## Background

Rehabilitation clinics need a gait rehabilitation robot: a stationary machine in which patients practise walking after a stroke or a spinal injury. It guides their steps, carries part of their weight and steadies the pelvis. By hand, this takes two or three therapists. With the machine, one must be enough.

## Goals

- Adults of 40 to 150 kg, taken from a wheelchair in front of the machine without manual lifting. The suspension reaches 300 mm ahead of the base.
- Suspension rated 200 kg, with 900 mm of height travel. Without mains power the patient still comes down, at 0.25 m/s or less.
- Steps set for each patient: 500 mm of foot travel, 80 mm of foot clearance, foot tilt from 5° toe-up to 20° heel-up, walking at up to 1.5 km/h.
- Weight relief adjustable up to 50 kg, while the body rises and falls by 50 mm.
- Pelvic support adjustable over 400 mm in height and moving 60 mm to each side. Two handholds, 1,000 N each.

## Constraints

- In every position it stays within a bay 3.6 m long, 1.5 m wide and 3.1 m high.
- The patient stands at most 400 mm above the floor. The way up bears a 150 kg person.
- Mass 700 kg or less, for upper floors.
- 230 V, 2,500 W, IP20, IEC 60601-1.
- Six sessions a day with 20 minutes of walking each, 250 days a year, for ten years.
- 60 machines a year, at a build cost of €45,000 or less.
- The maker is a sheet-metal and machining shop. Its press brake bends 1,250 mm, and its mill takes work up to 900 x 500 x 500 mm.

The designer's answer:

## What one step asks

At 1.5 km/h, 500 mm of stance takes 1.2 s. With 40% of the cycle for swing, a stride takes 2.0 s. Two hours a day for ten years is 9 million strides per foot, so the welds that carry the foot must stay under their endurance limit.

Heel strike at 1.2 times body weight is 1.2 × 150 × 9.81 = 1,766 N. I place it 238 mm behind the toe joint, which gives 420 N m of pitch.

## How to hold the patient

| Choice | Taken | Alternative, and why it loses |
|---|---|---|
| Leg guidance | driven footplates | leg exoskeleton: its joints must be fitted to every patient |
| Step shape | travel, lift and pitch axes per foot | one crank linkage: cheaper, but it fixes the path |
| Lift | parallelogram of links | vertical slide: two size 20 blocks end to end (155 mm) and 100 mm of stroke need 255 mm; there are 245 between carriage floor and heel |
| Foot travel | toothed belt | ball screw of 10 mm lead: 6,000 rpm at 1 m/s, and swing needs a little more |
| Transfer | travelling portal | fixed frame: the patient must be lifted onto the plates |
| Relief | springs in the strap's path | force-controlled winch: works all day and depends on power |

The portal travels 1,200 mm along the base. At its front end the strap hangs 441 mm ahead of the front panel. There, 200 kg tips the machine about its front feet with 1,962 N × 0.56 m = 1.1 kN m. The base frame and rails alone, an estimated 200 kg, hold about 2.1. Both handrails at full load ask 2,000 N × 0.94 m = 1.9 kN m there, so the sum has to be made for the whole machine before release.

## Feet through narrow slots

Each carriage trails its plate and runs below the floor on four size 20 blocks. Only 6 mm links, 4 mm stays for the tail cover and a 5 mm cable rise through the 11 mm slots. The links are 310 long and swing from 37 to 69 degrees, which lifts the plate by 103 mm. This also shifts it 136 mm rearward, and the travel axis makes up for that.

Two push rods parallel to the links connect the heel to a crank in the carriage, so lifting leaves the pitch alone. At heel strike each rod carries 420 N m / 75 mm / 2 = 2.8 kN. On a 20 x 10 mm bush that is 14 MPa.

The belt drive can reach 2 m/s, so the end stops are sized for that. The carriage, an estimated 53 kg, brings ½ × 53 × 2² = 106 J, and the motor adds 1,060 N × 0.05 m = 53 J. Each end gets a 200 J hydraulic absorber of 50 mm stroke. The strapped leg comes on top: the 41 J left take 20 kg at that speed, so the heaviest leg's share must still be worked out.

## What each axis needs and gets

| Axis | Need | Rated (peak) |
|---|---|---|
| Foot travel | 53 kg × (3.9 for a swing from rest + 2.7 to make up for the lift's shift) m/s² = 350 N, plus the leg and the turn from stance speed | 355 N (1,060) |
| Foot lift | 1,766 N × 248 mm = 438 N m; about 480 with the plate | 6.4 kN × 76 mm ≈ 485 N m (680) |
| Foot pitch | 420 N m; about 434 with the heel plate | 6.4 kN × 67 mm ≈ 430 N m (737) |
| Hoist | 1,962 N × 39 mm on the full drum = 77 N m, plus spreader and roller friction | 82 N m (157) |
| Relief setting | 2 springs × 4.3 N/mm × 170 mm = 1.5 kN | 4.1 kN |
| Portal travel | about 400 kg × 0.5 m/s² = 200 N | 2.0 kN |
| Pelvic sway | a 500 N lean, assumed | 2.0 kN |
| Pelvic height | about 350 N of carriage | 2.0 kN |

The lift and pitch screws stand on bearing pairs of 21 kN static capacity, against peaks that are limited to 9 kN for lift and 11 kN for pitch. The height axis has a self-locking lead screw. It holds two loaded handrails, but isn't meant to lift them.

Cost decides the motors. All six foot axes use the same type of 750 W gearmotor and four others the same type of 400 W gearmotor; only the hoist has a type of its own.

## Strap, relief and rescue

From the drum in the portal beam, the strap rises to a fixed roller on a load pin, falls round a sprung pulley, and leaves over the boom. The pulley moves 30 mm, which gives 60 mm of strap. Two springs press its plate down and two strap falls share their force, so the strap gets 4.3 N per millimetre of spring. A ball screw sets the compression. At the highest setting and the low end of the stroke this gives 4.3 × 140 = 602 N, or about 58 kg after the spreader's weight. The price is ±65 N over the stroke.

Pulling a knob on the portal's back opens the hoist motor's brake. A centrifugal brake on the drum's own stub then grips from 45 rpm, which is 0.18 m/s with the drum full. It also works if the gearbox fails.

## Pelvis and handrails

The pelvic guide hangs on two cross rails under the portal beam. The handrails are 35 x 5 tube. 1,000 N at the tip acts 625 mm ahead of the arm's front block: 625 N m / 3,113 mm³ = 201 MPa. With the bent end turned flat, 322 N m of torsion raises this to 220 MPa, which calls for S355. Each rail swings 60 degrees each way and locks every 30.

## Making sixty a year without tools

| Pieces | Material | Process |
|---|---|---|
| Base frame | S355 bed plate, S235 beams | laser, saw, weld, powder coat |
| Side covers | 1.5 mm S355, strips S235 | laser, bend, weld |
| Housing covers | 1.5 mm S235 | laser, bend |
| Tail covers | 2 mm S355, tubes S235 | laser, saw, bend, weld |
| Front deck strips | 2 mm S355 | laser, bend |
| Portal | S235 skins; S355 blades and beam floor | laser, bend, weld |
| Column, boom | S355, walls 4 mm | laser, bend, weld |
| Foot carriages | 6061 | laser, mill, anodise |
| Links, levers, shafts | S355 | laser, turn, weld, ream |
| Pivot pins | 42CrMo4 | turn, harden, grind |
| Treads, toe plates | 4 mm 304 | laser, bend |
| Rollers | 6061 | turn |
| Nose caps, arm caps | PA12 | powder printing |

At this volume and price, moulds and press tools don't pay. The side covers are 2,350 long, so each is welded from two bent halves. Frame and portal don't fit the mill, so their rails lie on epoxy seats cast against a ground master. The pelvic guide, at 825 x 484 x 252 mm, does fit, and its seats are milled after welding.

Servos, rails, screws, absorbers, load cells, drives and hand controls are bought.

## Cables

Each servo has one lead for motor and brake, and one for the encoder. Energy chains of 63 mm radius follow the feet. One of 70 mm radius takes 14 cables to the portal, where all but the earth cable rise through the right leg. An isolating transformer feeds the eleven drives, which share one DC link.

## Assembly and service

1. Weld, coat and level the frame, cast the foot rails' seats, and fit the rails.
2. Build the carriages on the bench. Align cheeks and floor, then ream their dowel holes together.
3. Set the carriages down, then fit belts, track covers and footplates.
4. Cast the portal rails' seats, then fit the portal, winch and pelvic guide.
5. Bolt on the column with the relief unit inside, slide the boom on, and thread the strap.
6. Close the decks, fit the electrics, calibrate and proof-load.

A new strap is drawn in from the boom's tip by the old one, and clamped on the drum through the portal's hatch.

## Check against the brief

| Target | Verdict |
|---|---|
| Reach 300 mm ahead | met: 441 from the panel, 377 from the front grips |
| 200 kg, 900 mm | travel met: 1,000 mm; 200 kg to be tested, as the load alone takes 77 of the drive's 82 N m; spreader and roller friction must be added up first |
| Descent 0.25 m/s | to be tested; the brake grips from 0.18, but a 40 kg patient turns the 70:1 gear back with only 392 N × 34 mm = 13 N m, so the gear's drag must be known |
| Foot travel, clearance, tilt | met: 570 mm, 103 mm, 10° toe-up to 25° heel-up |
| 1.5 km/h | to be tested; 80 mm of lift needs 57°/s on average, of 84, but a cosine curve peaks at 90: flatten the curve or raise the drive's limit |
| Relief 50 kg over 50 mm | met: 58 kg at the worst point, 60 mm |
| Pelvis 400 and ±60 mm | met: 450 and ±75 |
| Handholds 1,000 N | tube met at 220 of 355 MPa; whole support to be tested |
| Bay | met: 3.19 x 1.34 x 2.78 m, with portal forward and handrails swung out |
| Standing height 400 mm | met: 352 |
| Way up, 150 kg | track covers met: about 100 MPa; deck strips to be tested; side and tail covers to be tested, at about 300 and 270 of 355 MPa |
| 700 kg | missed: estimated at 800 |
| 230 V, 2,500 W | to be tested; the motors' ratings add up to 6.5 kW, but they don't all work at once; their draw over a stride is still to be calculated |
| IP20 | missed: the housing's vents are 6 mm wide, but its floor is open to the base. There the portal's slots leave 13 mm between their rubber lips and have none on their front 32 mm, each tail cover leaves 265 - 249 = 16 mm to the side wall, and the limit is 12.5. Drives and mains terminals must get an inner enclosure that keeps out fingers and anything of 12.5 mm; its cable entries and the way of the cooling air have to be worked out |
| IEC 60601-1 | to be tested; the strap's 10 kN is 5 times the rated load with the spreader, and if the standard asks more of a part that wears, it needs a stronger one |
| 9 million strides | to be tested; linkage welds estimated at 40 MPa or less, against an endurance limit of 47; the lives of screws, bearings and belts aren't worked out yet |
| €45,000 | not costed, which must be done before release; shared motors, cast seats and no moulds serve it |
| One therapist, no lifting | to be tested with users |

Weak spots, open wherever a change or a sum is still due:

- The strong foot linkage costs mass. Windows in bed plate and spine, and 4 mm leg walls above the 8 mm blades, win back only part of it. Another 100 kg must come off, and whatever the inner enclosure adds, so bed plate, portal and column have to be recalculated in thinner sheet, the last two perhaps in aluminium, which may raise the price. The tipping sum has to be repeated with the lighter base.
- Lift has 1% of rated margin, and pitch has none once the heel plate's weight is counted. The mean load of both motors over a stride has yet to be calculated. A heel strike on the very edge asks 1,766 N × 335 mm = 592 N m, which with that weight would take all of a 9 kN peak. So that the plate can't sink under a patient, the pitch drive's peak limit is 11 kN, which gives 11 kN × 67 mm = 737 N m. The screw is ordered for 15 kN. Each rod then carries 5.5 kN, with 28 MPa on its bush and 46 in its pin. Lift and pitch together pull the bulkhead with 20 kN at most; on its two dowels alone that is 208 MPa in the aluminium, which bears 240. The crank's weld sees 39 × 737 / 420 = 68 MPa. That is far from yield but above the endurance limit, so the number of edge strikes that it lasts has to be worked out, and the weld's toe ground smooth if that is too few.
- A loaded track cover sags about 4.5 mm, and the carriage passes 5.9 below the unloaded cover. A step at 1.3 times the load closes that gap, so the cover needs stiffer tubes, or the feet a lock while anyone climbs up.
- Side covers and tail covers aren't steps. People will tread on them all the same, so both are sized for 150 kg, or 1,472 N, on a heel of 60 x 60 mm. With the factors for plates that rest on their edges, the side cover's 52 mm top sees 0.46 × 1,472 / 1.5² = 301 MPa: too much for S235, so it is S355. The box below it takes the twist to the brackets at 20 MPa, and a post that carries all the load sees 125. On the tail cover, 218 mm wide inside, the plain sheet would see 1.33 × 1,472 / 2² = 489 MPa. Six tubes of 25 x 15 mm across it leave 87 mm free at most, which gives 0.74 × 1,472 / 2² = 272 MPa, and about 140 in a tube. The tubes add 2 kg to the machine.
- Changing the hoist motor or the relief springs means lifting the column off.

The model that follows doesn't yet have the inner enclosure or the lighter structure. Both hold up its release: at 800 kg it can't go on a floor that allows only 700 kg.

design.py (build123d, millimetres) builds the pieces and their assembly, and ends with product, the parts list, where each made piece names the folder of its shop programs. Part 1 of 7:

FILE: design.py
"""End-effector gait trainer: two driven footplates, a travelling portal with hoist and relief, and a pelvic support.

The patient faces -x and has -y on the left. Pieces are drawn about the origin of the unit that they belong to.
"""

import math
from collections import defaultdict, namedtuple
from contextlib import contextmanager
from functools import cache

from build123d import *


X, Y, Z = Vector(1, 0, 0), Vector(0, 1, 0), Vector(0, 0, 1)
LEFT, RIGHT = -1, 1
SIDES = {"left": LEFT, "right": RIGHT}

# ---------------------------------------------------------------- materials and finishes

STEEL, STRONG, SHAFT_STEEL, FREE_STEEL = "mild steel S235", "structural steel S355", "alloy steel 42CrMo4", "free-cutting steel 11SMnPb30"
ALU, STAINLESS, GALVANISED = "aluminium 6061-T6", "stainless steel 304", "galvanised steel DX51D"
WHITE, GREY, BLACK, ZINC, ANODISED, BRUSHED = "#eff0ee paint", "#8f9396 paint", "#18181a paint", "zinc steel", "aluminium", "stainless steel"

# ---------------------------------------------------------------- screws

PITCH = {3: 0.5, 4: 0.7, 5: 0.8, 6: 1, 8: 1.25, 10: 1.5, 12: 1.75, 16: 2}  # ISO 261 coarse
CLEARANCE = {3: 3.4, 3.5: 3.9, 4: 4.5, 5: 5.5, 6: 6.6, 8: 9, 10: 11, 12: 13.5, 16: 17.5}  # ISO 273 medium
CAP_HEAD = {3: 5.5, 4: 7, 5: 8.5, 6: 10, 8: 13, 10: 16, 12: 18, 16: 24}  # ISO 4762
STANDARD = {"cap": "ISO4762", "button": "ISO7380", "flat": "ISO10642", "hex": "ISO4017", "set": "ISO4026"}
# All screws are set with medium thread locker, which is not drawn
# A row of screws: its kind and size, the way that the heads look, and the points where the heads bear.
Row = namedtuple("Row", "kind d length way points")


def moved(row, place):
    turn = Location((0, 0, 0), place.orientation)
    return row._replace(way=(turn * Pos(row.way)).position, points=[(place * Pos(p)).position for p in row.points])


def on_side(row, side):
    """A row that is given for the right side, on that side."""
    flip = lambda p: Vector(Vector(p).X, side * Vector(p).Y, Vector(p).Z)
    return row._replace(way=flip(row.way), points=[flip(p) for p in row.points])


def both_sides(row):
    return on_side(row, LEFT), on_side(row, RIGHT)


def among(row, x0, x1):
    return row._replace(points=[p for p in row.points if x0 <= Vector(p).X <= x1])


def seats(row):
    return [Plane(Vector(p), z_dir=row.way).location for p in row.points]


def grid(us, vs):
    return [(u, v) for u in us for v in vs]


def spaced(middle, step, count):
    return [middle + step * (k - (count - 1) / 2) for k in range(count)]


def polar_point(radius, angle, centre=(0, 0)):
    return centre[0] + radius * math.cos(math.radians(angle)), centre[1] + radius * math.sin(math.radians(angle))


# ---------------------------------------------------------------- sketches

PLANES = {"x": (Plane.YZ, X), "y": (Plane.XZ, Y), "z": (Plane.XY, Z)}  # sketched in (y, z), (x, z) and (x, y)


def outline(*points):
    """A closed outline through (u, v) corners; (u, v, r) is a corner of radius r."""
    corners, path = [Vector(p[:2]) for p in points], []
    for k, (p, corner) in enumerate(zip(points, corners)):
        if len(p) == 2:
            path.append([corner])
            continue
        back, on = (corners[k - 1] - corner).normalized(), (corners[(k + 1) % len(corners)] - corner).normalized()
        half = math.acos(back.dot(on)) / 2
        leg = p[2] / math.tan(half)
        path.append([corner + back * leg, corner + (back + on).normalized() * (p[2] / math.sin(half) - p[2]), corner + on * leg])
    with BuildSketch() as sketch:
        with BuildLine():
            for before, here in zip(path[-1:] + path, path):
                if (before[-1] - here[0]).length > 1e-6:
                    Line(before[-1], here[0])
                if len(here) == 3:
                    ThreePointArc(*here)
        make_face()
    return sketch.sketch


def symmetric(*half):
    """An outline that is given for u > 0 and mirrored about u = 0."""
    return outline(*half, *[(-p[0], *p[1:]) for p in reversed(half)])


def rect(u0, u1, v0, v1, r=0):
    return outline(*[(*p, r) if r else p for p in ((u0, v0), (u1, v0), (u1, v1), (u0, v1))])


def discs(d, *centres):
    with BuildSketch() as sketch:
        with Locations(*(centres or [(0, 0)])):
            Circle(d / 2)
    return sketch.sketch


def slots(length, width, angle, *centres):
    with BuildSketch() as sketch:
        with Locations(*centres):
            SlotOverall(length, width, rotation=angle)
    return sketch.sketch


def tangents(a, ra, b, rb):
    """Where the two outer tangents touch two circles: right of a to b on a and on b, then left of it on b and on a."""
    way = math.degrees(math.atan2(b[1] - a[1], b[0] - a[0]))
    spread = math.degrees(math.acos((ra - rb) / math.dist(a, b)))
    return polar_point(ra, way - spread, a), polar_point(rb, way - spread, b), polar_point(rb, way + spread, b), polar_point(ra, way + spread, a)


def lever(a, ra, b, rb):
    """Two eyes and the web between them."""
    with BuildSketch() as sketch:
        add([discs(2 * ra, a), discs(2 * rb, b), outline(*tangents(a, ra, b, rb))])
    return sketch.sketch


def inset(points, t):
    """The line that runs t to the left of an open line."""
    ps = [Vector(p[:2]) for p in points]
    lefts = [Z.cross((b - a).normalized()) for a, b in zip(ps, ps[1:])]
    return [tuple(p + (m + n) * (t / (1 + m.dot(n))))[:2] for p, m, n in zip(ps, lefts[:1] + lefts, lefts + lefts[-1:])]


def bend_radius(t):
    return 2 if t <= 2 else 4


def strip(t, *points):
    """The section of a bent sheet that lies left of the line through the points; (u, v, r) is rolled to r inside."""
    face, back = [p[:2] for p in points], inset(points, t)
    for k in range(1, len(points) - 1):
        a, b, c = (Vector(p[:2]) for p in points[k - 1:k + 2])
        r, outside = points[k][2] if len(points[k]) == 3 else bend_radius(t), (b - a).cross(c - b).Z > 0
        face[k], back[k] = (*face[k], r + t * outside), (*back[k], r + t * (not outside))
    return outline(*face, *reversed(back))


# ---------------------------------------------------------------- features, added to the piece that is being built


def pad(axis, a, b, *sketches, mode=Mode.ADD):
    """Extrudes sketches along an axis, from a to b."""
    plane, way = PLANES[axis]
    extrude([face for s in sketches for face in (Pos(way * min(a, b)) * plane.location * s).faces()], abs(b - a), dir=way, mode=mode)


def pocket(axis, a, b, *sketches):
    pad(axis, a, b, *sketches, mode=Mode.SUBTRACT)


def turned(*profile):
    """The solid of revolution about z of a profile of (diameter, z) points."""
    return Solid.revolve((Plane.XZ.location * outline(*[(d / 2, z) for d, z in profile])).face(), 360, Axis.Z)


def lathe(*profile, mode=Mode.ADD):
    """Revolves a profile of (diameter, z) points about z."""
    revolve(Plane.XZ.location * outline(*[(p[0] / 2, *p[1:]) for p in profile]), Axis.Z, mode=mode)


def drilled(row, *profile):
    cutter = turned(*profile)
    add([seat * cutter for seat in seats(row)], mode=Mode.SUBTRACT)


def clear(*rows, depth=None):
    """Clearance holes for rows of screws, countersunk where flat heads lie in this piece."""
    for row in rows:
        d, end = CLEARANCE[row.d], -(depth or row.length)
        head = [(0, 0.01), (2.24 * row.d + 0.22, 0.01), (d, (d - 2.24 * row.d - 0.2) / 2)] if row.kind == "flat" else [(0, 0.01), (d, 0.01)]
        drilled(row, *head, (d, end), (0, end))


def counterbore(row):
    drilled(row, (0, 30), (CAP_HEAD[row.d] + 1.5, 30), (CAP_HEAD[row.d] + 1.5, 0), (0, 0))
    clear(row)


def tapped(*rows, past=8):
    """Tapped through holes for rows of screws."""
    for row in rows:
        drilled(row, (0, 0), (row.d, 0), (row.d, -row.length - past), (0, -row.length - past))


def tapped_blind(*rows):
    """Blind holes, tapped two pitches past the screws' tips and drilled two pitches deeper."""
    for row in rows:
        core, thread, end = round(row.d - PITCH[row.d] + 0.01, 1), -row.length - 2 * PITCH[row.d], -row.length - 4 * PITCH[row.d]
        drilled(row, (0, 0), (row.d, 0), (row.d, thread), (core, thread), (core, end), (0, end - 0.3 * core))


def doweled(*rows):
    """Reamed holes for rows of dowels: through the piece that lies on top, and blind in the one below."""
    for row in rows:
        drilled(row, (0, 30), (DOWEL_HOLE, 30), (DOWEL_HOLE, -DOWEL_L / 2 - 2), (0, -DOWEL_L / 2 - 2 - 0.3 * DOWEL_HOLE))


def bearing_seat(d, depth, way, *mouths):
    """Bored seats with a lead-in."""
    drilled(Row("cap", 0, 0, way, mouths), (0, 0), (d + 2 * LEAD_IN, 0), (d, -LEAD_IN), (d, -depth), (0, -depth))


def box_tube(axis, a, b, u0, u1, v0, v1, wall):
    pad(axis, a, b, rect(u0, u1, v0, v1, 2 * wall))
    pocket(axis, a, b, rect(u0 + wall, u1 - wall, v0 + wall, v1 - wall, wall))


def flange(start, end, inward, rise, height, t):
    """Bends a flange from the edge start-end of a sheet's outer face, with a relief at each end."""
    start, end, r = Vector(start), Vector(end), bend_radius(t)
    way = inward.cross(rise).normalized()
    if way.dot(end - start) < 0:
        start, end = end, start
    length, root = (end - start).length, r + 2 * t
    extrude(Plane(start - way * t, x_dir=inward, z_dir=way).location * rect(-1, root, -1, t + 1), length + 2 * t, dir=way, mode=Mode.SUBTRACT)
    extrude(Plane(start, x_dir=inward, z_dir=way).location * strip(t, (0, height), (0, 0), (root + 1, 0)), length, dir=way)


def edges_broken(t, but=lambda face: False):
    """The last feature of a large sheet of thickness t: a chamfer on both sides of its cut edges, but not in its round holes. make_<piece>.blank() is the sheet as cut."""
    across = lambda edge: edge.geom_type == GeomType.LINE and 0.99 * t < edge.length < 1.03 * t
    is_cut = lambda face: any(map(across, face.edges())) and face.area < t * face.outer_wire().length / 2 and not but(face)

    def finished(blank):
        def make():
            with BuildPart() as sheet:
                add(blank())
                chamfer([edge for face in sheet.faces().filter_by(is_cut) for edge in face.edges() if not (edge.is_closed or across(edge))], EDGE_BREAK)
            return sheet.part

        make.blank = blank
        return make

    return finished


def mirrored(part):
    """The piece for the other side."""
    with BuildPart() as other:
        add(part)
        mirror(about=Plane.XZ, mode=Mode.REPLACE)
    return other.part


# ---------------------------------------------------------------- the parts list

PIECES = {}


def piece(name, entry):
    def listed(make):
        PIECES[name] = entry
        return cache(make)

    return listed


def made(name, material, finish, **more):
    return piece(name, {"folder": name.lower().replace(" ", "_"), "material": material, "finish": finish, **more})


def bought(name, sold_as, finish=None, material=None, grams=None, **more):
    entry = {"bought": sold_as, "finish": finish, "material": material, "grams": grams, **more}
    return piece(name, {key: value for key, value in entry.items() if value is not None})


def thread(male, d, start, end, pitch=None):
    return {"male": male, "d": d, "pitch": pitch or PITCH[d], "from": list(start), "to": list(end)}


def threads_for(row, start, end):
    """The tapped holes of a bought piece for a row of screws, from start to end under the heads."""
    return [thread(False, row.d, Vector(p) - row.way * start, Vector(p) - row.way * end) for p in row.points]


# ================================================================ SIZES

# ---------------------------------------------------------------- units that several axes share

Guideway = namedtuple("Guideway", "width height screw screw_length sink top gap block_w block_l steel_l holes_x holes_y deep kg_m block_grams")
RAIL_15 = Guideway(15, 15, 4, 16, 5.3, 28, 4.3, 34, 61.4, 39.4, 26, 26, 5, 1.45, 180)  # ISO 12090 profile rails and their blocks
RAIL_20 = Guideway(20, 17.5, 5, 20, 8.5, 30, 4.6, 44, 77.5, 50.5, 36, 32, 7, 2.21, 300)
RAIL_25 = Guideway(23, 22, 6, 22, 9, 40, 5.5, 48, 84, 58, 35, 35, 8, 3.21, 510)
Servo = namedtuple("Servo", "name flange pilot circle screw shaft shaft_length key gear_length length grams lantern coupling")
SERVO_400 = Servo("servo gear motor 230 V 400 W, 3:1 planetary, 24 V brake, absolute encoder", 60, 50, 70, 5, 14, 30, 0, 55, 185, 2600, 70, 34)
SERVO_750 = Servo("servo gear motor 230 V 750 W, 5:1 planetary, 24 V brake, absolute encoder", 80, 70, 90, 6, 19, 40, 6, 75, 235, 5500, 80, 44)
SERVO_HOIST = Servo("servo gear motor 230 V 400 W, 70:1 planetary, 24 V brake with hand release, absolute encoder", 80, 70, 90, 6, 25, 55, 8, 85, 225, 4300, 0, 0)
SERVO_FLANGE_T = 10
SOCKET_H, SOCKET_BORE, SERVO_PLUG = 10, (12, 6), (18, 26, 20, 22)  # a plug's width and height, and how high and how far from its axis the lead leaves
Nut = namedtuple("Nut", "d body flange flats circle screw flange_t body_l grams")
NUT_16 = Nut(16, 28, 48, 40, 38, 5, 10, 40, 220)  # DIN 69051 flanged nuts
NUT_20 = Nut(20, 36, 58, 44, 47, 6, 12, 44, 400)
Spindle = namedtuple("Spindle", "name nut lead length tail servo")  # length of thread; tail: a journal at the far end
SLIDER_SCREW = Spindle("Slider", NUT_20, 10, 158, False, SERVO_750)  # lift and pitch
PORTAL_SCREW = Spindle("Portal", NUT_20, 10, 1368, True, SERVO_400)
SWAY_SCREW = Spindle("Sway", NUT_16, 10, 255, False, SERVO_400)
RELIEF_SCREW = Spindle("Relief", NUT_16, 5, 235, False, SERVO_400)
HEIGHT_SCREW = Spindle("Height", NUT_20, 4, 549, True, SERVO_400)
JOURNAL_D, DRIVE_END_D, THRUST_D, THRUST_W, THRUST_PILOT, SHOULDER_D = 12, 10, 32, 20, 7, 26  # the screws' ends, on pairs of support bearings
BEARING_BORE, BEARING_JOURNAL, BEARING_D, BEARING_SEAT, BEARING_W = 20, 20.01, 42, 41.98, 12  # 6004 on k5 and in N7, in all rollers and idlers
PIVOT_D, PIVOT_SEAT, PIVOT_W, PIVOT_DEPTH = 47, 46.98, 14, 12  # NJ 204 on the same journals and in N7, under the feet's rockers and cranks: C0 is 22 kN, and heel strike asks 5.4
TAIL_D, TAIL_SEAT, TAIL_W = 28, 27.98, 8  # 6001
PIN_D, PIN_HOLE, PIN_HEAD = 19.97, 19.93, (26, 2)  # pins are hardened and ground to 20 f7 for their bushes, and pressed into holes that are reamed under size
BUSH_BORE, BUSH_D, BUSH_FLANGE_D, BUSH_FLANGE_T, EYE_L, TOE_BUSH_L = 20.02, 23, 30, 1.5, 10, 20  # heel strike gives 15 MPa at most, which the lining bears for 10 million steps
CLIP_GROOVE, PIN_TIP = (19, 1.3), 2.8  # DIN 471; what a pin stands out beyond its grip
DOWEL_D, DOWEL_HOLE, DOWEL_L, LEAD_IN = 6, 5.97, 16, 0.8
# Each rail lies against a shoulder, on a seat that is free of the coat. The pelvic guide's seats are milled after welding. Frame and portal are too large for the mill:
# their seats are cast in steel-filled epoxy against a ground master that carries all rails of an axis, level and parallel to 0.02.
RAIL_SEAT, SEAT_RUN_OUT, BEDDING_T, SHOULDER_W = 1, 10, 2, 3
Chain = namedtuple("Chain", "width height radius")  # energy chains: outside, and the radius of their middle line
FOOT_CHAIN, PORTAL_CHAIN, CHAIN_END_L, CHAIN_WALL, CHAIN_TAB = Chain(44, 25, 63), Chain(42, 32, 70), 40, 3, 30
MOTOR_LEAD, SMALL_MOTOR_LEAD, ENCODER_LEAD = 8, 7, 6  # flexing cables for 750 W and 400 W, each with the brake's pair
GROMMET_D, PLUG_D = 20, 8
Hatch = namedtuple("Hatch", "frame width height rows")  # a service opening, with rows of two screws
BUFFER_H, SWITCH_OFFSET, SWITCH_TIP, SWITCH_TAIL = 20, 22, 13, -22  # the portal, at 100 mm/s, stops within the 7 that its buffer gives


def rail_screws(rail, length, step=120):
    count = int((length - 30) // step) + 1
    return Row("cap", rail.screw, rail.screw_length, Z, [(x, 0, rail.height - rail.sink) for x in spaced(0, step, count)])


def dowels(way, points):
    """A row of dowels, by their middles."""
    return Row("dowel", DOWEL_D, DOWEL_L, way, points)


def block_screws(rail, kind, length, above):
    """The four screws into a block at the rail's origin, with their heads this far above the block."""
    return Row(kind, rail.screw, length, Z, [(*p, rail.top + above) for p in grid(spaced(0, rail.holes_x, 2), spaced(0, rail.holes_y, 2))])


def servo_screws(servo, gap=0):
    """The four screws through the flange of a servo, whose face lies gap behind z = 0 and whose shaft points to +z."""
    return Row("cap", servo.screw, gap + SERVO_FLANGE_T + 10, -Z, [(*polar_point(servo.circle / 2, a), -gap - SERVO_FLANGE_T) for a in range(45, 360, 90)])


def lantern_screws(spindle):
    return servo_screws(spindle.servo, spindle.servo.lantern)


def socket_z(servo, encoder):
    """Where a servo has its socket for power and brake, or the one for its encoder."""
    return (22 if encoder else 42) - servo.length


def plug_seats(frame, servo, outlet):
    """The two sockets of a servo on its lantern: z out of each, and x the way that its plug's lead leaves."""
    out = (Location((0, 0, 0), frame.orientation) * Pos(X)).position
    return [frame_at((frame * Pos(servo.flange / 2 + SOCKET_H, 0, socket_z(servo, encoder) - servo.lantern)).position, out, outlet) for encoder in (False, True)]


def nut_screws(nut):
    return Row("cap", nut.screw, 4 * nut.screw if nut is NUT_16 else 25, -Z, [(*polar_point(nut.circle / 2, a), -nut.flange_t) for a in range(45, 360, 90)])


def frame_at(origin, z_dir, x_dir):
    return Plane(origin, x_dir=x_dir, z_dir=z_dir).location


def earth_screw(stud):
    """The screw of an earth stud, on its lug and its serrated washer."""
    return moved(Row("cap", 5, 10, Z, [(0, 0, 2)]), stud)


def hatch_screws(hatch):
    return Row("button", 4, 6, Z, [(*p, SHEET) for p in grid(spaced(0, hatch.width + 16, 2), spaced(0, (hatch.height - 28) / (hatch.rows - 1), hatch.rows))])


# ---------------------------------------------------------------- base; origin on the floor, under the middle of the front panel

LENGTH, HALF_WIDTH, DECK_Z, SKIRT_Z, EDGE_CHAMFER = 2350, 490, 335, 15, 28
SHEET, DECK_T = 1.5, 2  # covers, and what can be stepped on
EDGE_BREAK = 0.3  # on sheets that a hand meets and that are too long to tumble
WELL_Y, WELL_Z, CAP_X, CAP_Z = 265, 222, 30, 300
COVER_SEAM = LENGTH / 2  # the side covers are longer than the brake and are welded from two halves
DECK_SEAM, PORTAL_SLOT_Y, PORTAL_SLOT_W, SLOT_DEPTH = 1240, 400, 19, 17
DECK_LIP_H = 28  # the deck strips are the step up to the footplates, and this lip in the portal's slot is their edge beam
TRACK_Y, FOOT_SLOT_Y, FOOT_SLOT_W = 138, 99.5, 11  # each foot's track, and its slots from the track's middle
LIP_T, LIP_W, LIP_X, LIP_LENGTH, SHORT_LIP_LENGTH = 3, 14, 62, 1175, 1075
TRACK_X = (31, 1499)
TRACK_HALF = FOOT_SLOT_Y - FOOT_SLOT_W / 2
# Three tubes carry each track cover: 1500 N in its middle gives 100 MPa and 4.5 of sag, and the carriage passes 5.9 below
RIM_W, RIM_H, RIM_WALL, RIM_LENGTH, RIM_YS = 40, 25, 1.5, 1406, (-58, 0, 58)
BED_Z, BED_T, BED_Y, FRAME_X = 19, 8, 380, (SHEET + 8, LENGTH - SHEET - 8)
BED_TOP = BED_Z + BED_T
FOOT_RAIL_Z = BED_TOP + BEDDING_T
BEAM_W, BEAM_H, BEAM_WALL = 80, 200, 3
BEAM_IN, BEAM_OUT, BEAM_TOP = PORTAL_SLOT_Y - BEAM_W / 2, PORTAL_SLOT_Y + BEAM_W / 2, BED_TOP + BEAM_H
RAIL_BAR_X, RAIL_BAR_W, RAIL_BAR_T = (230, 2185), 40, 10
LEVEL_FEET = grid((120, 1175, 2230), (-462, 462))
RIB_XS, RIB_T, RIB_TOP = (35, 620, 1225, 1490, 1970, 2315), 10, DECK_Z - DECK_T
BAR_TOP, BAR_T, BAR_W, BAR_XS = WELL_Z - DECK_T, 10, 54, (33, 1497)  # the bars under the track covers' ends
DIVIDER = ((90, WELL_Z), (205, 345), (1233, 345), (1233, WELL_Z))
DIVIDER_T = 20
GRIP_LENGTH, GRIP_POSTS, GRIP_OUT, GRIP_Y, GRIP_Z, SIDE_GRIP_X = 160, 110, 45, 420, 100, 100
POST_D, POST_Z, POST_XS = 18, 120, (267, 1091, 1931)
# A strip closes each side cover's top into a box, which lies on brackets wherever the portal's chain and screw leave room
BOX_Z, BRACKET_XS, BRACKET_T = DECK_Z - SLOT_DEPTH - SHEET, (60, 520, 2080, 2300), 6

DECK_SCREWS = Row("button", 5, 12, Z, [(x, 345, DECK_Z) for x in RIB_XS])
WELL_SCREWS = Row("button", 5, 10, -Y, [(x, WELL_Y, WELL_Z + 20) for x in RIB_XS[:2]])
SIDE_SCREWS = Row("button", 5, 12, Y, [(x, HALF_WIDTH, POST_Z) for x in POST_XS])
CORNER_SCREWS = Row("button", 5, 10, Y, [(x, HALF_WIDTH, z) for x, z in grid((14, LENGTH - 14), (60, 250))])
PANEL_SCREWS = Row("button", 5, 8, -X, [(0, y, z) for y, z in ((0, 188), (-335, 188), (335, 188), *grid((-388, 388), (53, 171)))])
CAP_SCREWS = Row("tapping", 3.5, 25, X, [(CAP_X + RIB_T, 281, 308), (CAP_X + RIB_T, 322, 321)])
GRIP_SCREWS = Row("cap", 5, 50, Z, [(x, 0, 40) for x in spaced(0, GRIP_POSTS, 2)])
TRACK_SCREWS = Row("button", 5, 10, Z, [(x, y, WELL_Z) for x, y in grid((BAR_XS[0] + 15, BAR_XS[1] - 15), (-70, 70))])
STRIP_SCREWS = Row("button", 5, 8, Z, [(x, 0, WELL_Z) for x in (BAR_XS[0] + 15, BAR_XS[1] - 15)])
DIVIDER_FOOT_SCREWS = Row("button", 5, 25, Z, [(x, 0, WELL_Z + 10) for x in (78, 1246)])
DIVIDER_SCREWS = Row("button", 5, 10, Y, [(x, DIVIDER_T / 2 + SHEET, z) for x, z in ((125, WELL_Z + 17), (212, 325), (450, 333), (640, 333), (640, WELL_Z + 12), (1215, 327), (1215, WELL_Z + 17))])
FRAME_EARTH = frame_at((2285, -5, 153), -Y, X)
END_FOR_END = Pos(LENGTH, 0, 0) * Rot(0, 0, 180)
FRONT_GRIPS = [frame_at((0, side * GRIP_Y, GRIP_Z), -X, Z) for side in (LEFT, RIGHT)]
SIDE_GRIP = frame_at((SIDE_GRIP_X, -HALF_WIDTH, GRIP_Z), -Y, X)

# ---------------------------------------------------------------- housing and electrics

HOUSING_Y, HOUSING_Z, HOUSING_TOP, HOOD_SEAM, HOOD_R, FLANGE_H = 307, DECK_Z + 4, 885, 1640, 198, 25
HOUSING_FRONT = ((HOOD_SEAM, HOUSING_TOP), (1590, HOUSING_TOP), (1510, 850), (1455, 770), (1237, HOUSING_Z))
HOUSING_SCREW_Y = HOUSING_Y - 14
SLOPE_DOWN = (Vector(HOUSING_FRONT[4][0], 0, HOUSING_FRONT[4][1]) - Vector(HOUSING_FRONT[3][0], 0, HOUSING_FRONT[3][1])).normalized()
SLOPE_OUT = Y.cross(SLOPE_DOWN)
SLOPE_SCREWS = Row("button", 5, 10, SLOPE_OUT, [Vector(HOUSING_FRONT[3][0], HOUSING_SCREW_Y, HOUSING_FRONT[3][1]) + SLOPE_DOWN * s for s in (55, 340)])
ROOF_SCREWS = Row("button", 5, 10, Z, [(x, HOUSING_SCREW_Y, HOUSING_TOP) for x in (1620, 1670, 2110)])
BACK_SCREWS = Row("button", 5, 10, X, [(LENGTH, HOUSING_SCREW_Y, z) for z in (410, 640)])
SHELF_SCREWS = Row("button", 5, 16, Z, [(x, 297.5, HOUSING_Z + SHEET) for x in RIB_XS[4:]])
TOE_TAB_X, TOE_TAB_W, TOE_TAB_H = 1295, 28, 66  # bent up from the shelf
HOUSING_TOE_SCREWS = Row("button", 5, 8, Y, [(TOE_TAB_X, HOUSING_Y, z) for z in (362, 392)])
SHELF_PEGS = Row("cap", 5, 10, Z, [(RIB_XS[3], 297.5, DECK_Z)])  # their heads locate the front of the shelf
# The fans draw air from the rear panel's slots up through the shelf, and out at the hood's vents
FAN_S, FAN_HOLES, FANS, INTAKE_YS, INLET_Z = 92, 82.5, ((1968, -105), (1968, 0)), (-140, 140), 262
FAN_SCREWS = Row("cap", 4, 30, Z, [(x + s * FAN_HOLES / 2, y + s * FAN_HOLES / 2, HOUSING_Z + 25) for x, y in FANS for s in (-1, 1)])
INLET_SCREWS = Row("button", 4, 10, X, [(LENGTH + 3, y, INLET_Z) for y in (-40, 40)])
SHELF_SLOT_X, SHELF_SLOT = 2045, (40, 560)
# The earth studs inside the covers that shut mains voltage in
COVER_EARTHS = {"Rear panel": frame_at((LENGTH - SHEET, -58, 305), -X, -Z), "Hood": frame_at((LENGTH - SHEET, -100, 490), -X, -Z),
                "Housing front": frame_at(SLOPE_SCREWS.points[0] + SLOPE_DOWN * 120 - Y * 400 - SLOPE_OUT * SHEET, -SLOPE_OUT, SLOPE_DOWN),
                **{f"Housing side {hand}": frame_at((2100, side * (HOUSING_Y - SHEET), 560), -side * Y, -Z) for hand, side in SIDES.items()}}
# What stands on the shelf: its size, the distance of its two screws, and where the copies stand.
Device = namedtuple("Device", "size span places")
SERVO_DRIVE = Device((140, 45, 160), 156, [(1690, y) for y in spaced(0, 50, 11)])
COMPUTER = Device((190, 130, 60), 206, [(2190, -205)])
SUPPLY = Device((160, 100, 50), 176, [(1920, -220)])
FILTER = Device((120, 60, 45), 136, [(2220, -85)])
CONTACTOR = Device((75, 45, 90), 91, [(1850, -125), (1850, -70)])
SAFETY_RELAY = Device((100, 23, 115), 116, [(1850, -20)])
BREAKER = Device((85, 36, 75), 101, [(1850, 30)])
BATTERY = Device((150, 65, 110), 166, [(1915, 225)])
RESISTOR = Device((180, 50, 30), 196, [(2190, -22)])
EARTH_BAR = Device((130, 12, 25), 146, [(2190, -128)])
LIMITER = Device((90, 36, 60), 106, [(1915, 169)])
MONITOR = Device((85, 22, 75), 101, [(1850, 61)])
DEVICES = (SERVO_DRIVE, COMPUTER, SUPPLY, FILTER, CONTACTOR, SAFETY_RELAY, BREAKER, BATTERY, RESISTOR, EARTH_BAR, LIMITER, MONITOR)
TRANSFORMER_AT, TRANSFORMER_D, TRANSFORMER_H = (2200, 135), 240, 125
TRANSFORMER_SCREWS = Row("cap", 6, 14, Z, [(*polar_point(TRANSFORMER_D / 2 + 12, a, TRANSFORMER_AT), HOUSING_Z + 3) for a in range(45, 360, 90)])
STOP_BOARD_AT, STOP_BOARD, STOP_BOARD_HOLES, STANDOFF_H, PLUG_PITCH, PLUG_ROW = (1920, 110), (100, 70), (90, 60), 8, 10, 26


def device_screws(device, x=0, y=0, z=0):
    return Row("cap", 4, 8, Z, [(x + dx, y, z + 2) for dx in spaced(0, device.span, 2)])


# ---------------------------------------------------------------- foot; origin on the floor, under the toe joint of the lowered plate

FOOT_X, FOOT_PITCH = {"left": 662, "right": 502}, {"left": 0, "right": 10}
# Beyond each end of the travel a shock absorber gives the overrun; at its rear end the tread still clears the housing at every lift and pitch.
FOOT_TRAVEL, OVERRUN, LIFT_RANGE, PITCH_RANGE = (165, 735), 50, (-1, 31), (-10, 25)
TOE_JOINT, PLATE_Z, PLATE_T, TOE_X, HEEL_X, PLATE_HALF = (0, 360), 352, 4, -155, 335, 121.5
LINK_L, LINK_ANGLE, LINK_T, ARM_T = 310, 142, 6, 12
LINK_Y, EYE_Y, EYE_D, EYE_R, ROD_EYE_R = FOOT_SLOT_Y - LINK_T / 2, FOOT_SLOT_Y - EYE_L / 2, 30, 20, 18  # the links are thin for the slots, and their eyes are wider
LINK_TOPS = ((-100, 286), (215, 286))
IDLER_PIVOT, ROCKER_PIVOT, CRANK_PIVOT = (polar_point(-LINK_L, LINK_ANGLE, p) for p in (*LINK_TOPS, TOE_JOINT))
HORN_L, HORN_ANGLE, ARM_L, ARM_ANGLE, PITCH_ARM_L, PITCH_ARM_ANGLE = 75, 230, 76, 90, 72, 268
TIE_AT, TIE_D, ROCKER_ROOT_R, ARM_ROOT_R = 250, 22, 40, 32  # the tie's place along the rocker's links; half the width of the links and of the arms at the shaft
HORN_PIN = polar_point(HORN_L, HORN_ANGLE, TOE_JOINT)
LIFT_ROD_L, PITCH_ROD_L, LIFT_Y, PITCH_Y, SCREW_Z = 142, 370, 52, -52, 140
SLIDER_X, SLIDER_HALF, FORK_GAP, SLIDER_OUT = (-36, -20, 28), 29, 11.7, 47  # a slider's face, its forks' tips and its back; the forks lie outside SLIDER_HALF
SLIDER_ENDS, SLIDER_BUFFER, SLIDER_BUFFER_Z = (595, 642), 15, 107.5  # where its pins stand when it meets a buffer
CHEEK_Y, CHEEK_T, FLOOR_X, FLOOR_T, SHAFT_D, ROCKER_D, ROCKER_SWELL = 106, 15, (100, 700), 12, 40, 44, (14, 88)
FLOOR_Z = FOOT_RAIL_Z + RAIL_20.top
FLOOR_TOP = FLOOR_Z + FLOOR_T
BULKHEAD_X = (FLOOR_X[1] - 15, FLOOR_X[1])
FOOT_BLOCK_XS, FOOT_RAIL_YS = (135, 405), (-62, 62)
FOOT_RAIL_X, FOOT_RAIL_L, SLIDER_RAIL_X, SLIDER_RAIL_L = 720, 1040, 619, 120
FLOOR_ENDS = (FOOT_TRAVEL[0] + FLOOR_X[0], FOOT_TRAVEL[1] + FLOOR_X[1])
ABSORBER_D, ABSORBER_L, ABSORBER_NOSE, ABSORBER_CAP, ABSORBER_Z, FOOT_STOP_T = 25, 130, 15, 12, FLOOR_Z + FLOOR_T / 2, 12
ABSORBER_OUT = ABSORBER_NOSE + OVERRUN + ABSORBER_CAP
FOOT_STOPS = (FLOOR_ENDS[0] - ABSORBER_OUT, FLOOR_ENDS[1] + ABSORBER_OUT)
FOOT_SWITCH, FOOT_SWITCH_Y = (40, 18, 28), 26  # the carriage's floor passes over it, and trips it 5 into the overrun
FOOT_SWITCH_XS = (FLOOR_ENDS[0] - 12, FLOOR_ENDS[1] + 12)
SLIDER_STOP_X, SLIDER_STOP_L, SLIDER_STOP_H = SLIDER_ENDS[0] + SLIDER_X[0] - SLIDER_BUFFER, 54, 45
CHAIN_ARM_T, CHAIN_MOUTH = 3, 1090  # the chain's moving end, behind the motors
FOOT_CHAIN_Y, FOOT_CHAIN_X = TRACK_Y - CHEEK_Y - CHEEK_T + FOOT_CHAIN.width / 2, sum(FOOT_TRAVEL) / 2 + CHAIN_MOUTH + 20
FOOT_CHAIN_Z = (BED_TOP + FOOT_CHAIN.height / 2, BED_TOP + FOOT_CHAIN.height / 2 + 2 * FOOT_CHAIN.radius)
EAR_Y, EAR_END, EAR_R, CHANNEL_Z, CHANNEL_T, TREAD_X = 77, 265, 17, (316, 345), 4, 24
PUSH_ROD_Y = CHEEK_Y - 1 - EYE_L  # the cheeks keep the push rods on their pins
EAR_OUT, CRANK_ARM_OUT = EAR_Y + ARM_T, PUSH_ROD_Y - BUSH_FLANGE_T
BOSS_D, TOE_BOSS_Y, TONGUE_Y = 32, EAR_OUT + BUSH_FLANGE_T + 0.1, EAR_Y - 8
LOAD_CELLS, CELL_H = grid((50, 300), (-56, 56)), 26
AMPLIFIER_AT, AMPLIFIER, AMPLIFIER_HOLES, HEEL_CABLE_AT = (150, 0), (90, 60), (80, 50), (222, -50)
TOE_BARS, TOE_BAR_W, TOE_BAR_H = (TOE_X + PLATE_T + 10, -85), 20, 25
BINDING_X, BINDING_Y, STRAP_PIVOTS, STRAP_LEANS, HEEL_STOP_X = 150, 62, (125, 175), (135, 35), 250
TAIL_X, TAIL_Z, TAIL_NOSE, TAIL_Y, TAIL_LIP = (470, 1130), (WELL_Z + 7, 328), (350, 250), 111, 25
STAY_T, STAY_SHIM_T, STAY_X, STAY_FOOT_Z, STAY_BOSS = 4, 3, (485, 680, 835), (172, 200), (14, 20)  # a stay's front, the end of its foot and its tip
STAY_OUT, STAY_TOP = CHEEK_Y - STAY_SHIM_T, TAIL_Z[1] - DECK_T - STAY_BOSS[1]
TAIL_RIB, TAIL_RIB_XS = (25, 15, 1.5), (570, 660, 755, 865, 960, 1055)  # tubes across under the tail cover, which pass over the stays and between their bosses
BELT_Y, BELT_W, BELT_Z, BELT_XS, PULLEY_TEETH, BELT_PITCH, PULLEY_D, ANCHOR_X = 296, 25, 90, (330, 2100), 40, 5, 62.5, 380
BELT_BACK, TOOTH_H, TOOTH_PLATE, CLAMP_T = 1.5, 2.1, (42, 50, 8), 6.4  # HTD 5M, 3.6 thick
BELT_INSIDE, TOOTH_PLATE_XS = BELT_Z + PULLEY_D / 2, spaced(ANCHOR_X, TOOTH_PLATE[0], 2)
MOTOR_STAND_Y, IDLER_STAND_Y, STAND_T, IDLER_SPIGOT, IDLER_EDGE = 262, 316, 10, 16, 35
CHEEK_OUT = CHEEK_Y + CHEEK_T
COUPLER_OUT = CHEEK_Y + LINK_T

FLOOR_SCREWS = Row("button", 5, 25, Y, [(x, CHEEK_OUT, FLOOR_Z + FLOOR_T / 2) for x in (200, 330, 515, 630)])
BULKHEAD_SCREWS = Row("button", 6, 30, Y, [(sum(BULKHEAD_X) / 2, CHEEK_OUT, z) for z in (90, 128, 160)])
STAY_SCREWS = Row("button", 8, 20, -Y, [(x, STAY_OUT - STAY_T, sum(STAY_FOOT_Z) / 2) for x in (535, 590, 645)])
STAY_DOWELS = dowels(-Y, [(x, STAY_OUT - STAY_T + DOWEL_L / 2, sum(STAY_FOOT_Z) / 2) for x in (STAY_X[0] + 12, STAY_X[1] - 12)])
TAIL_SCREWS = Row("button", 6, 12, Z, [(x, STAY_OUT - STAY_T / 2, TAIL_Z[1]) for x in (495, 525, 795, 825)])
ANCHOR_SCREWS = Row("cap", 6, 16, Y, [(x, CHEEK_OUT + 4, BELT_Z) for x in spaced(ANCHOR_X, 40, 2)])
TOOTH_PLATE_HOLES = grid(spaced(0, 25, 2), spaced(0, 36, 2))
CLAMP_SCREWS = Row("cap", 5, 20, Z, [(x + dx, BELT_Y - TRACK_Y + dy, BELT_INSIDE + CLAMP_T) for x in TOOTH_PLATE_XS for dx, dy in TOOTH_PLATE_HOLES])
JACK_SCREW = Row("hex", 6, 40, X, [(IDLER_SPIGOT / 2 + 40, STAND_T / 2, 0)])
MOTOR_FOOT_SCREWS = Row("cap", 8, 20, Z, [(*p, BED_TOP - BELT_Z + STAND_T) for p in grid((-60, 60), (27, 46))])
FOOT_SWITCH_SCREWS = Row("cap", 4, 30, Z, [(x, 0, FOOT_SWITCH[2] - 6) for x in (-14, 14)])
FIXED_END_SCREWS = Row("button", 4, 8, Z, [(-CHAIN_TAB / 2, y, CHAIN_WALL) for y in (-10, 10)])
CHAIN_ARM_SCREWS = Row("button", 6, 30, Y, [(x, y + CHAIN_ARM_T, z) for x, y, z in BULKHEAD_SCREWS.points[:2]])
FOOT_CHAIN_SCREWS = Row("button", 4, 6, -Y, [(CHAIN_MOUTH - x, CHEEK_OUT - CHAIN_WALL, FOOT_CHAIN_Z[1]) for x in (8, 22)])
CHEEK_DOWELS = dowels(Y, [(265, CHEEK_Y, FLOOR_Z + FLOOR_T / 2), (560, CHEEK_Y, FLOOR_Z + FLOOR_T / 2), (sum(BULKHEAD_X) / 2, CHEEK_Y, 175)])
SLIDER_STOP_SCREWS = Row("cap", 6, 50, Z, [(SLIDER_STOP_X - 26, y, FLOOR_TOP + SLIDER_STOP_H - 6.5) for y in (-7, 7)])
SLIDER_PIN_SCREWS = Row("set", 5, 16, Z, [(0, y, PIN_D / 2 + 16) for y in spaced(0, 2 * SLIDER_HALF - 9, 2)])
TIE_SCREWS = Row("button", 8, 20, Y, [(x, LINK_Y + LINK_T, z) for x, z in [polar_point(TIE_AT, LINK_ANGLE, ROCKER_PIVOT)]])
FOOT_BLOCK_SCREWS = [moved(block_screws(RAIL_20, "cap", 12, 6.5), Pos(*p, FOOT_RAIL_Z)) for p in grid(FOOT_BLOCK_XS, FOOT_RAIL_YS)]
SLIDER_RAIL_SCREWS = rail_screws(RAIL_15, SLIDER_RAIL_L, 60)._replace(length=20)
SLIDER_SCREWS = moved(block_screws(RAIL_15, "cap", 14, 10), Pos(0, 0, FLOOR_TOP - SCREW_Z))
TOE_BAR_SCREWS = Row("button", 8, 20, Y, [(x, COUPLER_OUT, PLATE_Z - PLATE_T - TOE_BAR_H / 2) for x in TOE_BARS])
TOE_TOP_SCREWS = Row("button", 5, 12, Z, [(TOE_BARS[1], y, PLATE_Z) for y in (-75, 75)])
TOE_FRONT_SCREWS = Row("button", 5, 12, -X, [(TOE_X, y, 334) for y in (-75, 75)])
CELL_SCREWS = Row("cap", 6, 12, -Z, [(*p, CHANNEL_Z[0]) for p in LOAD_CELLS])
TREAD_SCREWS = Row("button", 5, 12, Z, [(*p, PLATE_Z) for p in LOAD_CELLS])
BINDING_SCREWS = Row("button", 4, 8, Z, [(x, BINDING_Y + 17, PLATE_Z + PLATE_T) for x in spaced(BINDING_X, 90, 2)])
STRAP_SCREWS = Row("button", 4, 8, Y, [(x, BINDING_Y + 4, PLATE_Z + 30) for x in STRAP_PIVOTS])
HEEL_STOP_RANGE, HEEL_SLOT_Y = (-55, 16), 14  # two dowels in line keep the stop square in one slot, and the lever clamps it through the other
HEEL_PINS, HEEL_LEVER_AT = [(HEEL_STOP_X + x, HEEL_SLOT_Y) for x in (12, 58)], (HEEL_STOP_X + 35, -HEEL_SLOT_Y)
HEEL_SLOT = (HEEL_PINS[0][0] + HEEL_STOP_RANGE[0] - DOWEL_D / 2, HEEL_PINS[1][0] + HEEL_STOP_RANGE[1] + DOWEL_D / 2)
NUT_IN_SLIDER = frame_at((SLIDER_X[0], 0, 0), X, Z)
BULKHEAD_TOP = SCREW_Z + 44
CARRIAGE_EARTH = frame_at((BULKHEAD_X[1], CHEEK_Y - 8, SCREW_Z + 4), X, Z)

# ---------------------------------------------------------------- portal; origin on the floor, under the middle of its front face

PORTAL_X, PORTAL_TRAVEL = 1462, (-1100, 100)
PORTAL_D, PORTAL_TOP, PORTAL_UNDER, LEG_Y, LEG_Z, LEG_TOP, LEG_RAKE, FRAME_T, BLADE_T = 412, 1245, 1105, 480, 342, 1005, 8.3, 4, 8
LEG_IN, BLADE_TOP = PORTAL_SLOT_Y - BLADE_T / 2, 440  # above the blade, front and back make a channel of the leg, and a thinner wall does
SHOULDER, SHOULDER_T = ((LEG_Y, LEG_TOP), (LEG_Y, 1065), (295, PORTAL_TOP)), 3
LEG_FOOT = ((455, LEG_Z), (LEG_Y, 422))
HAUNCH = ((290, PORTAL_UNDER), (LEG_IN, LEG_TOP))
LID_T, LID_Y, BEAM_FLOOR_T, LEDGE_W, LEDGE_T = 15, 292, 8, 40, 20
BEAM_FLOOR, BEAM_CABLE_AT = PORTAL_UNDER + BEAM_FLOOR_T, (330, 170)
PORTAL_RAIL_X, PORTAL_RAIL_L, PORTAL_RAIL_Z = 1207, 1880, BEAM_TOP + RAIL_BAR_T + BEDDING_T  # rails
TROLLEY_X, TROLLEY_Z, TROLLEY_T, TROLLEY_BLOCKS = (-90, 580), PORTAL_RAIL_Z + RAIL_25.top, 15, (-45, 536)
PORTAL_STOPS = (PORTAL_X + TROLLEY_X[0] + PORTAL_TRAVEL[0] - BUFFER_H, PORTAL_X + TROLLEY_X[1] + PORTAL_TRAVEL[1] + BUFFER_H)
PORTAL_SCREW_AT, PORTAL_LUG_X, LUG_T = (324, 245), 300, 15
SCREEN_AT, SCREEN = (239, 381), (282, 176)
STOP_BUTTON, RESET_BUTTON, PORTAL_PLUGS = (345, 1120), (398, 1075), grid((-107, 107), (1189,))
SWAY_RANGE, SWAY_RAIL_XS, SWAY_RAIL_L, SWAY_BLOCK_Y, SWAY_SCREW_AT, SWAY_LUG_Y, SWAY_BULKHEAD_Y = 75, (50, 230), 420, 80, (140, 1150), -97.5, 45
SWAY_PLATE_TOP, SWAY_PLATE_T = PORTAL_UNDER - BEDDING_T - RAIL_20.top, 10
SWAY_LUG_T, SWAY_LUG_W, SWAY_FOOT, SWAY_FOOT_H = 25, 56, 78, 24
SWAY_LUG_FACES = spaced(SWAY_LUG_Y, SWAY_LUG_T, 2)
DRUM_AT, DRUM_D, DRUM_RIM, DRUM_HALF, WINCH_Y = (318, 1170), 60, 84, 30, (-48, 33)
HOIST_RANGE, STRAP_W, STRAP_T = (-30, 970), 45, 1.2
STRAP_PER_DEGREE = math.pi * (DRUM_D + STRAP_T) / 360  # the first layer; three dead turns and five live ones build up to 79, which the controller allows for
DRUM_FLAT, STRAP_BAR = 21, (18, 4)  # the flat's distance from the drum's axis; the bar that clamps the strap's doubled end on it
GOVERNOR, CAM_SWITCH, STUB_D = (86, 44), (64, 46), 19.97  # across and long; both sit on the drum's stub
GOVERNOR_Y = WINCH_Y[1] + LUG_T
STUB_PIN_Z, STUB_KEY, STUB_KEYSEAT = 19, (6, 6, 36), 3.5  # the lowering brake's 160 N m passes a key (DIN 6885) at 190 MPa, and a roll pin through drum and stub that shears at 525
STUB_KEY_Z = GOVERNOR_Y + GOVERNOR[1] / 2
RELEASE_AT = (-255, DRUM_AT[1])  # the knob that opens the hoist's brake, on the portal's back
CABLE_NOTCH, SHIELD_Z = (380, 470), (312, 350)  # the cables rise through the deck slot in the blade's own plane, between two shields
PORTAL_CHAIN_MOUTH, PORTAL_CHAIN_Y, TROUGH_Z, TROUGH_L = 350, BEAM_OUT + 2 + PORTAL_CHAIN.width / 2, 133, 720
PORTAL_CHAIN_X = PORTAL_X + sum(PORTAL_TRAVEL) / 2 + PORTAL_CHAIN_MOUTH
PORTAL_CHAIN_Z = (TROUGH_Z + PORTAL_CHAIN.height / 2, TROUGH_Z + PORTAL_CHAIN.height / 2 + 2 * PORTAL_CHAIN.radius)
PENDANT, PENDANT_AT = (56, 120, 24), (52 - SCREEN_AT[0], 0)  # on the console, beside the screen


def leg_rear(z):
    return PORTAL_D + max(LEG_TOP - 10 - z, 0) * math.tan(math.radians(LEG_RAKE))


LEG_SCREWS = Row("button", 5, 12, Y, [(x, LEG_Y, z) for x, z in ((57, 950), (220, 978), (380, 950), (66, 708), (410, 708), (76, 460), (442, 460))])
TROLLEY_SCREWS = [moved(block_screws(RAIL_25, "cap", 22, TROLLEY_T), Pos(x, PORTAL_SLOT_Y, PORTAL_RAIL_Z)) for x in TROLLEY_BLOCKS]
PORTAL_LUG_SCREWS = Row("cap", 6, 25, Z, [(PORTAL_LUG_X + LUG_T / 2, y, TROLLEY_Z + TROLLEY_T) for y in spaced(PORTAL_SCREW_AT[0], 40, 2)])

BRACKET_HOLES = [(305, 178), (345, 178)]  # in each deck rib, for the portal screw's plates
LID_SCREWS = Row("hex", 16, 35, Z, [(x, y, PORTAL_TOP) for x, y in grid((FRAME_T + LEDGE_W / 2, PORTAL_D - FRAME_T - LEDGE_W / 2), (-240, -115, 115, 240))])
SWAY_BULKHEAD_SCREWS = Row("cap", 6, 20, -Z, [(x, SWAY_BULKHEAD_Y - LUG_T / 2, PORTAL_UNDER) for x in spaced(SWAY_SCREW_AT[0], 84, 2)])
WINCH_SCREWS = Row("cap", 6, 20, -Z, [(x, y + LUG_T / 2, PORTAL_UNDER) for x, y in grid(spaced(DRUM_AT[0], 80, 2), WINCH_Y)])
SWAY_LUG_SCREWS = Row("cap", 8, 25, -Z, [(*p, SWAY_PLATE_TOP - SWAY_PLATE_T) for p in grid(spaced(SWAY_SCREW_AT[0], 36, 2), spaced(SWAY_LUG_Y, SWAY_FOOT - 20, 2))])
SWAY_LUG_DOWELS = dowels(-Z, [(SWAY_SCREW_AT[0], y, SWAY_PLATE_TOP) for y in spaced(SWAY_LUG_Y, SWAY_FOOT - 20, 2)])
SWAY_RAILS = [frame_at((x, 0, PORTAL_UNDER - BEDDING_T), -Z, Y) for x in SWAY_RAIL_XS]
SWAY_BLOCKS = [rail * Pos(y, 0, 0) for rail in SWAY_RAILS for y in (-SWAY_BLOCK_Y, SWAY_BLOCK_Y)]
SWAY_BLOCK_SCREWS = [moved(block_screws(RAIL_20, "cap", 16, SWAY_PLATE_T), block) for block in SWAY_BLOCKS]
CONSOLE_UP = Vector(0, SHOULDER[1][0] - SHOULDER[2][0], SHOULDER[2][1] - SHOULDER[1][1]).normalized()
CONSOLE = frame_at(Vector(SCREEN_AT[0], -SHOULDER[1][0], SHOULDER[1][1]) + CONSOLE_UP * ((SHOULDER[1][0] - SCREEN_AT[1]) / CONSOLE_UP.Y), X.cross(CONSOLE_UP), X)
SCREEN_SCREWS = Row("flat", 3, 10, Z, [(*p, 5) for p in grid(spaced(0, SCREEN[0] - 30, 2), spaced(0, SCREEN[1] - 9, 2))])
PORTAL_DRIVE = frame_at((RIB_XS[4] + RIB_T / 2 + LUG_T, -PORTAL_SCREW_AT[0], PORTAL_SCREW_AT[1]), -X, Y)
PORTAL_NUT = frame_at((PORTAL_LUG_X + LUG_T, -PORTAL_SCREW_AT[0], PORTAL_SCREW_AT[1]), -X, Y)
SWAY_DRIVE = frame_at((SWAY_SCREW_AT[0], SWAY_BULKHEAD_Y, SWAY_SCREW_AT[1]), -Y, Z)
SWAY_NUT = frame_at((SWAY_SCREW_AT[0], SWAY_LUG_FACES[1], SWAY_SCREW_AT[1]), -Y, X)
PORTAL_EARTH = Pos(200, PORTAL_SLOT_Y - 20, TROLLEY_Z + TROLLEY_T)
PORTAL_HATCH = Hatch(frame_at((PORTAL_D, 0, 1160), X, Y), 420, 88, 2)  # to the winch, the sway drive and the plugs
WINCH_SERVO = frame_at((DRUM_AT[0], WINCH_Y[0], DRUM_AT[1]), Y, -X)
WINCH_DOWELS = dowels(-Z, [(x, y + LUG_T / 2, BEAM_FLOOR) for x, y in grid(spaced(DRUM_AT[0], 40, 2), WINCH_Y)])
SWAY_DOWELS = dowels(-Z, [(x, SWAY_BULKHEAD_Y - LUG_T / 2, BEAM_FLOOR) for x in spaced(SWAY_SCREW_AT[0], 24, 2)])
GOVERNOR_SEAT = frame_at((DRUM_AT[0], GOVERNOR_Y, DRUM_AT[1]), Y, -X)
GOVERNOR_SCREWS = Row("cap", 6, 55, Z, [(*polar_point(45, a), GOVERNOR[1]) for a in range(45, 360, 90)])
CAM_SWITCH_SCREWS = Row("cap", 4, 14, Z, [(x, 0, GOVERNOR[1] + 4) for x in (-37, 37)])
STRAP_BAR_SCREWS = Row("flat", 5, 12, -X, [(-DRUM_FLAT - 2 * STRAP_T - STRAP_BAR[1], 0, z) for z in (-12, 12)])  # their tips stay 1.9 off the shafts with the webbing squeezed by 1
PORTAL_CHAIN_END = frame_at((PORTAL_CHAIN_X, PORTAL_CHAIN_Y, TROUGH_Z), Z, -X)
PORTAL_CHAIN_SCREWS = Row("button", 4, 12, Z, [(PORTAL_CHAIN_MOUTH - x, PORTAL_SLOT_Y + 22, TROLLEY_Z + TROLLEY_T + CHAIN_WALL) for x in (10, 30)])
PENDANT_SOCKET = frame_at((150, -LEG_Y, LEG_TOP + 25), -Y, X)

# ---------------------------------------------------------------- column and boom; origin at the middle of the column's lower front edge

COLUMN_X, COLUMN_FOOT, COLUMN_HALF, COLUMN_WALL, SEAM_Z = 5, 381, 75, 4, 805
KNEE_IN, KNEE_OUT, TIP, TIP_R = (-169, 1133), (116, 1295), (-767, 1477), 57
COLUMN_IN, LAP_T, LAP_Z = COLUMN_HALF - COLUMN_WALL, 8, 700
# The boom slides over the lap plates with 1 a side. Bushes through its sides bridge that gap, and the knee's screws clamp them on the plates
LAP_PLAY, KNEE_BUSH_D, LAP_BEVEL = 1, 20, (12, 12)  # the lead-in on the plates' noses: its length and angle
BOOM_IN, LAP_IN, LAP_TOP = COLUMN_IN + LAP_PLAY, COLUMN_IN - LAP_T, 1302
BOOM_SPACERS = ((-577, 1397), (-249, 1342), (-167, 1180))
KNEE_SPACERS = ((-23, 1277), (-74, 1136), (83, 1172))
KNEE_ROLLER, FIXED_ROLLER = (-109, 1209), (110, 895)
SIGHT_SLOTS, SLING_SLOTS, SLOT_LEAN = ((11, 499), (73, 212)), ((-56, 1051), (-9, 1051)), 98
COLUMN_PLUGS = [polar_point(s, 95, (88, 243)) for s in spaced(0, 58, 5)]
CUP_D, CUP_T, ROLLER_D, ROLLER_RIM, ROLLER_W = 32, 7, 80, 89, 60
FALL = (ROLLER_D + STRAP_T) / 2
TIP_UNDER, TIP_OVER = tangents(KNEE_IN, 0, TIP, TIP_R)[2], tangents(KNEE_OUT, 0, TIP, TIP_R)[1]
SPREADER_Z, SPREADER_EYE, SPREADER_W, SPREADER_T, HUB_D, HUB_Z, BALL_Z, BALL_D = 2406, (264, -50), 52, 8, 36, (-26, 77), 115, 48
SWIVEL_SCREW = Row("set", 5, 12, X, [(HUB_D / 2, 0, HUB_Z[1] - 12)])  # keeps the swivel from turning out
EYE_SCREWS = Row("button", 3, 5, X, [(SPREADER_T / 2 + 1.5, SPREADER_EYE[0] - 38, SPREADER_EYE[1] + 14 + dz) for dz in (-12, 12)])


def column_front(z):
    return KNEE_IN[0] * z / KNEE_IN[1], z


def column_rear(z):
    return COLUMN_FOOT + (KNEE_OUT[0] - COLUMN_FOOT) * z / KNEE_OUT[1], z


COLUMN_HATCH = Hatch(frame_at((column_rear(490)[0], 0, 490), Vector(KNEE_OUT[1], 0, COLUMN_FOOT - KNEE_OUT[0]), Y), 100, 560, 3)  # to the relief unit

# The relief unit; origin on top of its lower bar, z along the rods.
# The springs give the strap 4.3 N for each mm: at mid-stroke 4 to 65 kg of relief, beside the spreader's weight.
RELIEF_TILT, RELIEF_AT, RELIEF_RANGE, RELIEF_STROKE, STROKE_RING = 10, (170, 85), (-19, 120), 30, 10
RELIEF = Pos(RELIEF_AT[0], 0, RELIEF_AT[1]) * Rot(0, -RELIEF_TILT, 0)
ROD_D, ROD_L, ROD_SPAN, RELIEF_T, RELIEF_HALF, BALL_BUSH_D, BALL_BUSH_SEAT, BALL_BUSH_L = 16, 415, 203, 20, 124, 28, 27.98, 37
RELIEF_SIDE, WALL_BUSH_D, WALL_BUSH_L = COLUMN_IN - 1, 10, 6.8  # the bars clear the welded walls, and hang on bushes that pass through them
SPRING_D, SPRING_WIRE, SPRING_COILS, SPRING_FREE, SPRING_FITTED, SPRING_GUIDE_D, SPRING_GUIDE_L = 47, 5, 20, 316, 296, 34, 115
SETTING_Z, UPPER_BAR_Z, FORK_Y, FORK_T, FORK_DROP = RELIEF_T + SPRING_FITTED, ROD_L - 2 * RELIEF_T, 34, 12, 52
RODS = [(x, 0) for x in spaced(0, ROD_SPAN, 2)]
RELIEF_STOPS, SPRING_SENSOR_AT = [(-80, 42), (80, -42)], (-62, -40)
RELIEF_BAR_SCREWS = Row("button", 6, 20, Y, [(x, RELIEF_SIDE + WALL_BUSH_L, z) for x, z in grid((-90, 90), (-RELIEF_T / 2, UPPER_BAR_Z + RELIEF_T / 2))])
FORK_SCREWS = Row("cap", 6, 35, Z, [(x, FORK_Y + FORK_T / 2, RELIEF_T) for x in (-18, 18)])
RELIEF_DRIVE = frame_at((0, 0, UPPER_BAR_Z + RELIEF_T), -Z, Y)
RELIEF_NUT = frame_at((0, 0, SETTING_Z + RELIEF_T), -Z, Y)

# ---------------------------------------------------------------- pelvic support; origin on the floor, under the face that carries its rails

GUIDE_X, GUIDE_Z, GUIDE_HALF, GUIDE_DEPTH, GUIDE_WALL, HEIGHT_RANGE = 1256, (930, 1755), 53, (-20, 82), 3, (-290, 160)
GUIDE_IN, GUIDE_CAP_Z, COVER_X = GUIDE_HALF - GUIDE_WALL, GUIDE_Z[1] - 12, (-53, -43)
GUIDE_SHIFT, GUIDE_FIT, GUSSET_T, GUIDE_BAR_T = PORTAL_X - GUIDE_X, GUIDE_IN - 0.3, 4, 10
BRACKET_W, BRACKET_H, BRACKET_WALL, KNOB_X, STALK = 100, 50, 4, 170, (60, 80)
BRACKET_TOP, BRACKET_CABLE_X = SWAY_PLATE_TOP - SWAY_PLATE_T, GUIDE_DEPTH[1] + 45
HEIGHT_RAIL_Y, HEIGHT_RAIL_Z, HEIGHT_RAIL_L, HEIGHT_BLOCKS = 32, 1355, 716, (1320, 1520)
HEIGHT_SCREW_X, HEIGHT_BULKHEAD_Z, HEIGHT_LUG_Z, HEIGHT_PLATE_Z, HEIGHT_PLATE_T, WING_Y, WING_T = 44, 1187, (1509, 1555), (1285, 1555), 12, 56, 6
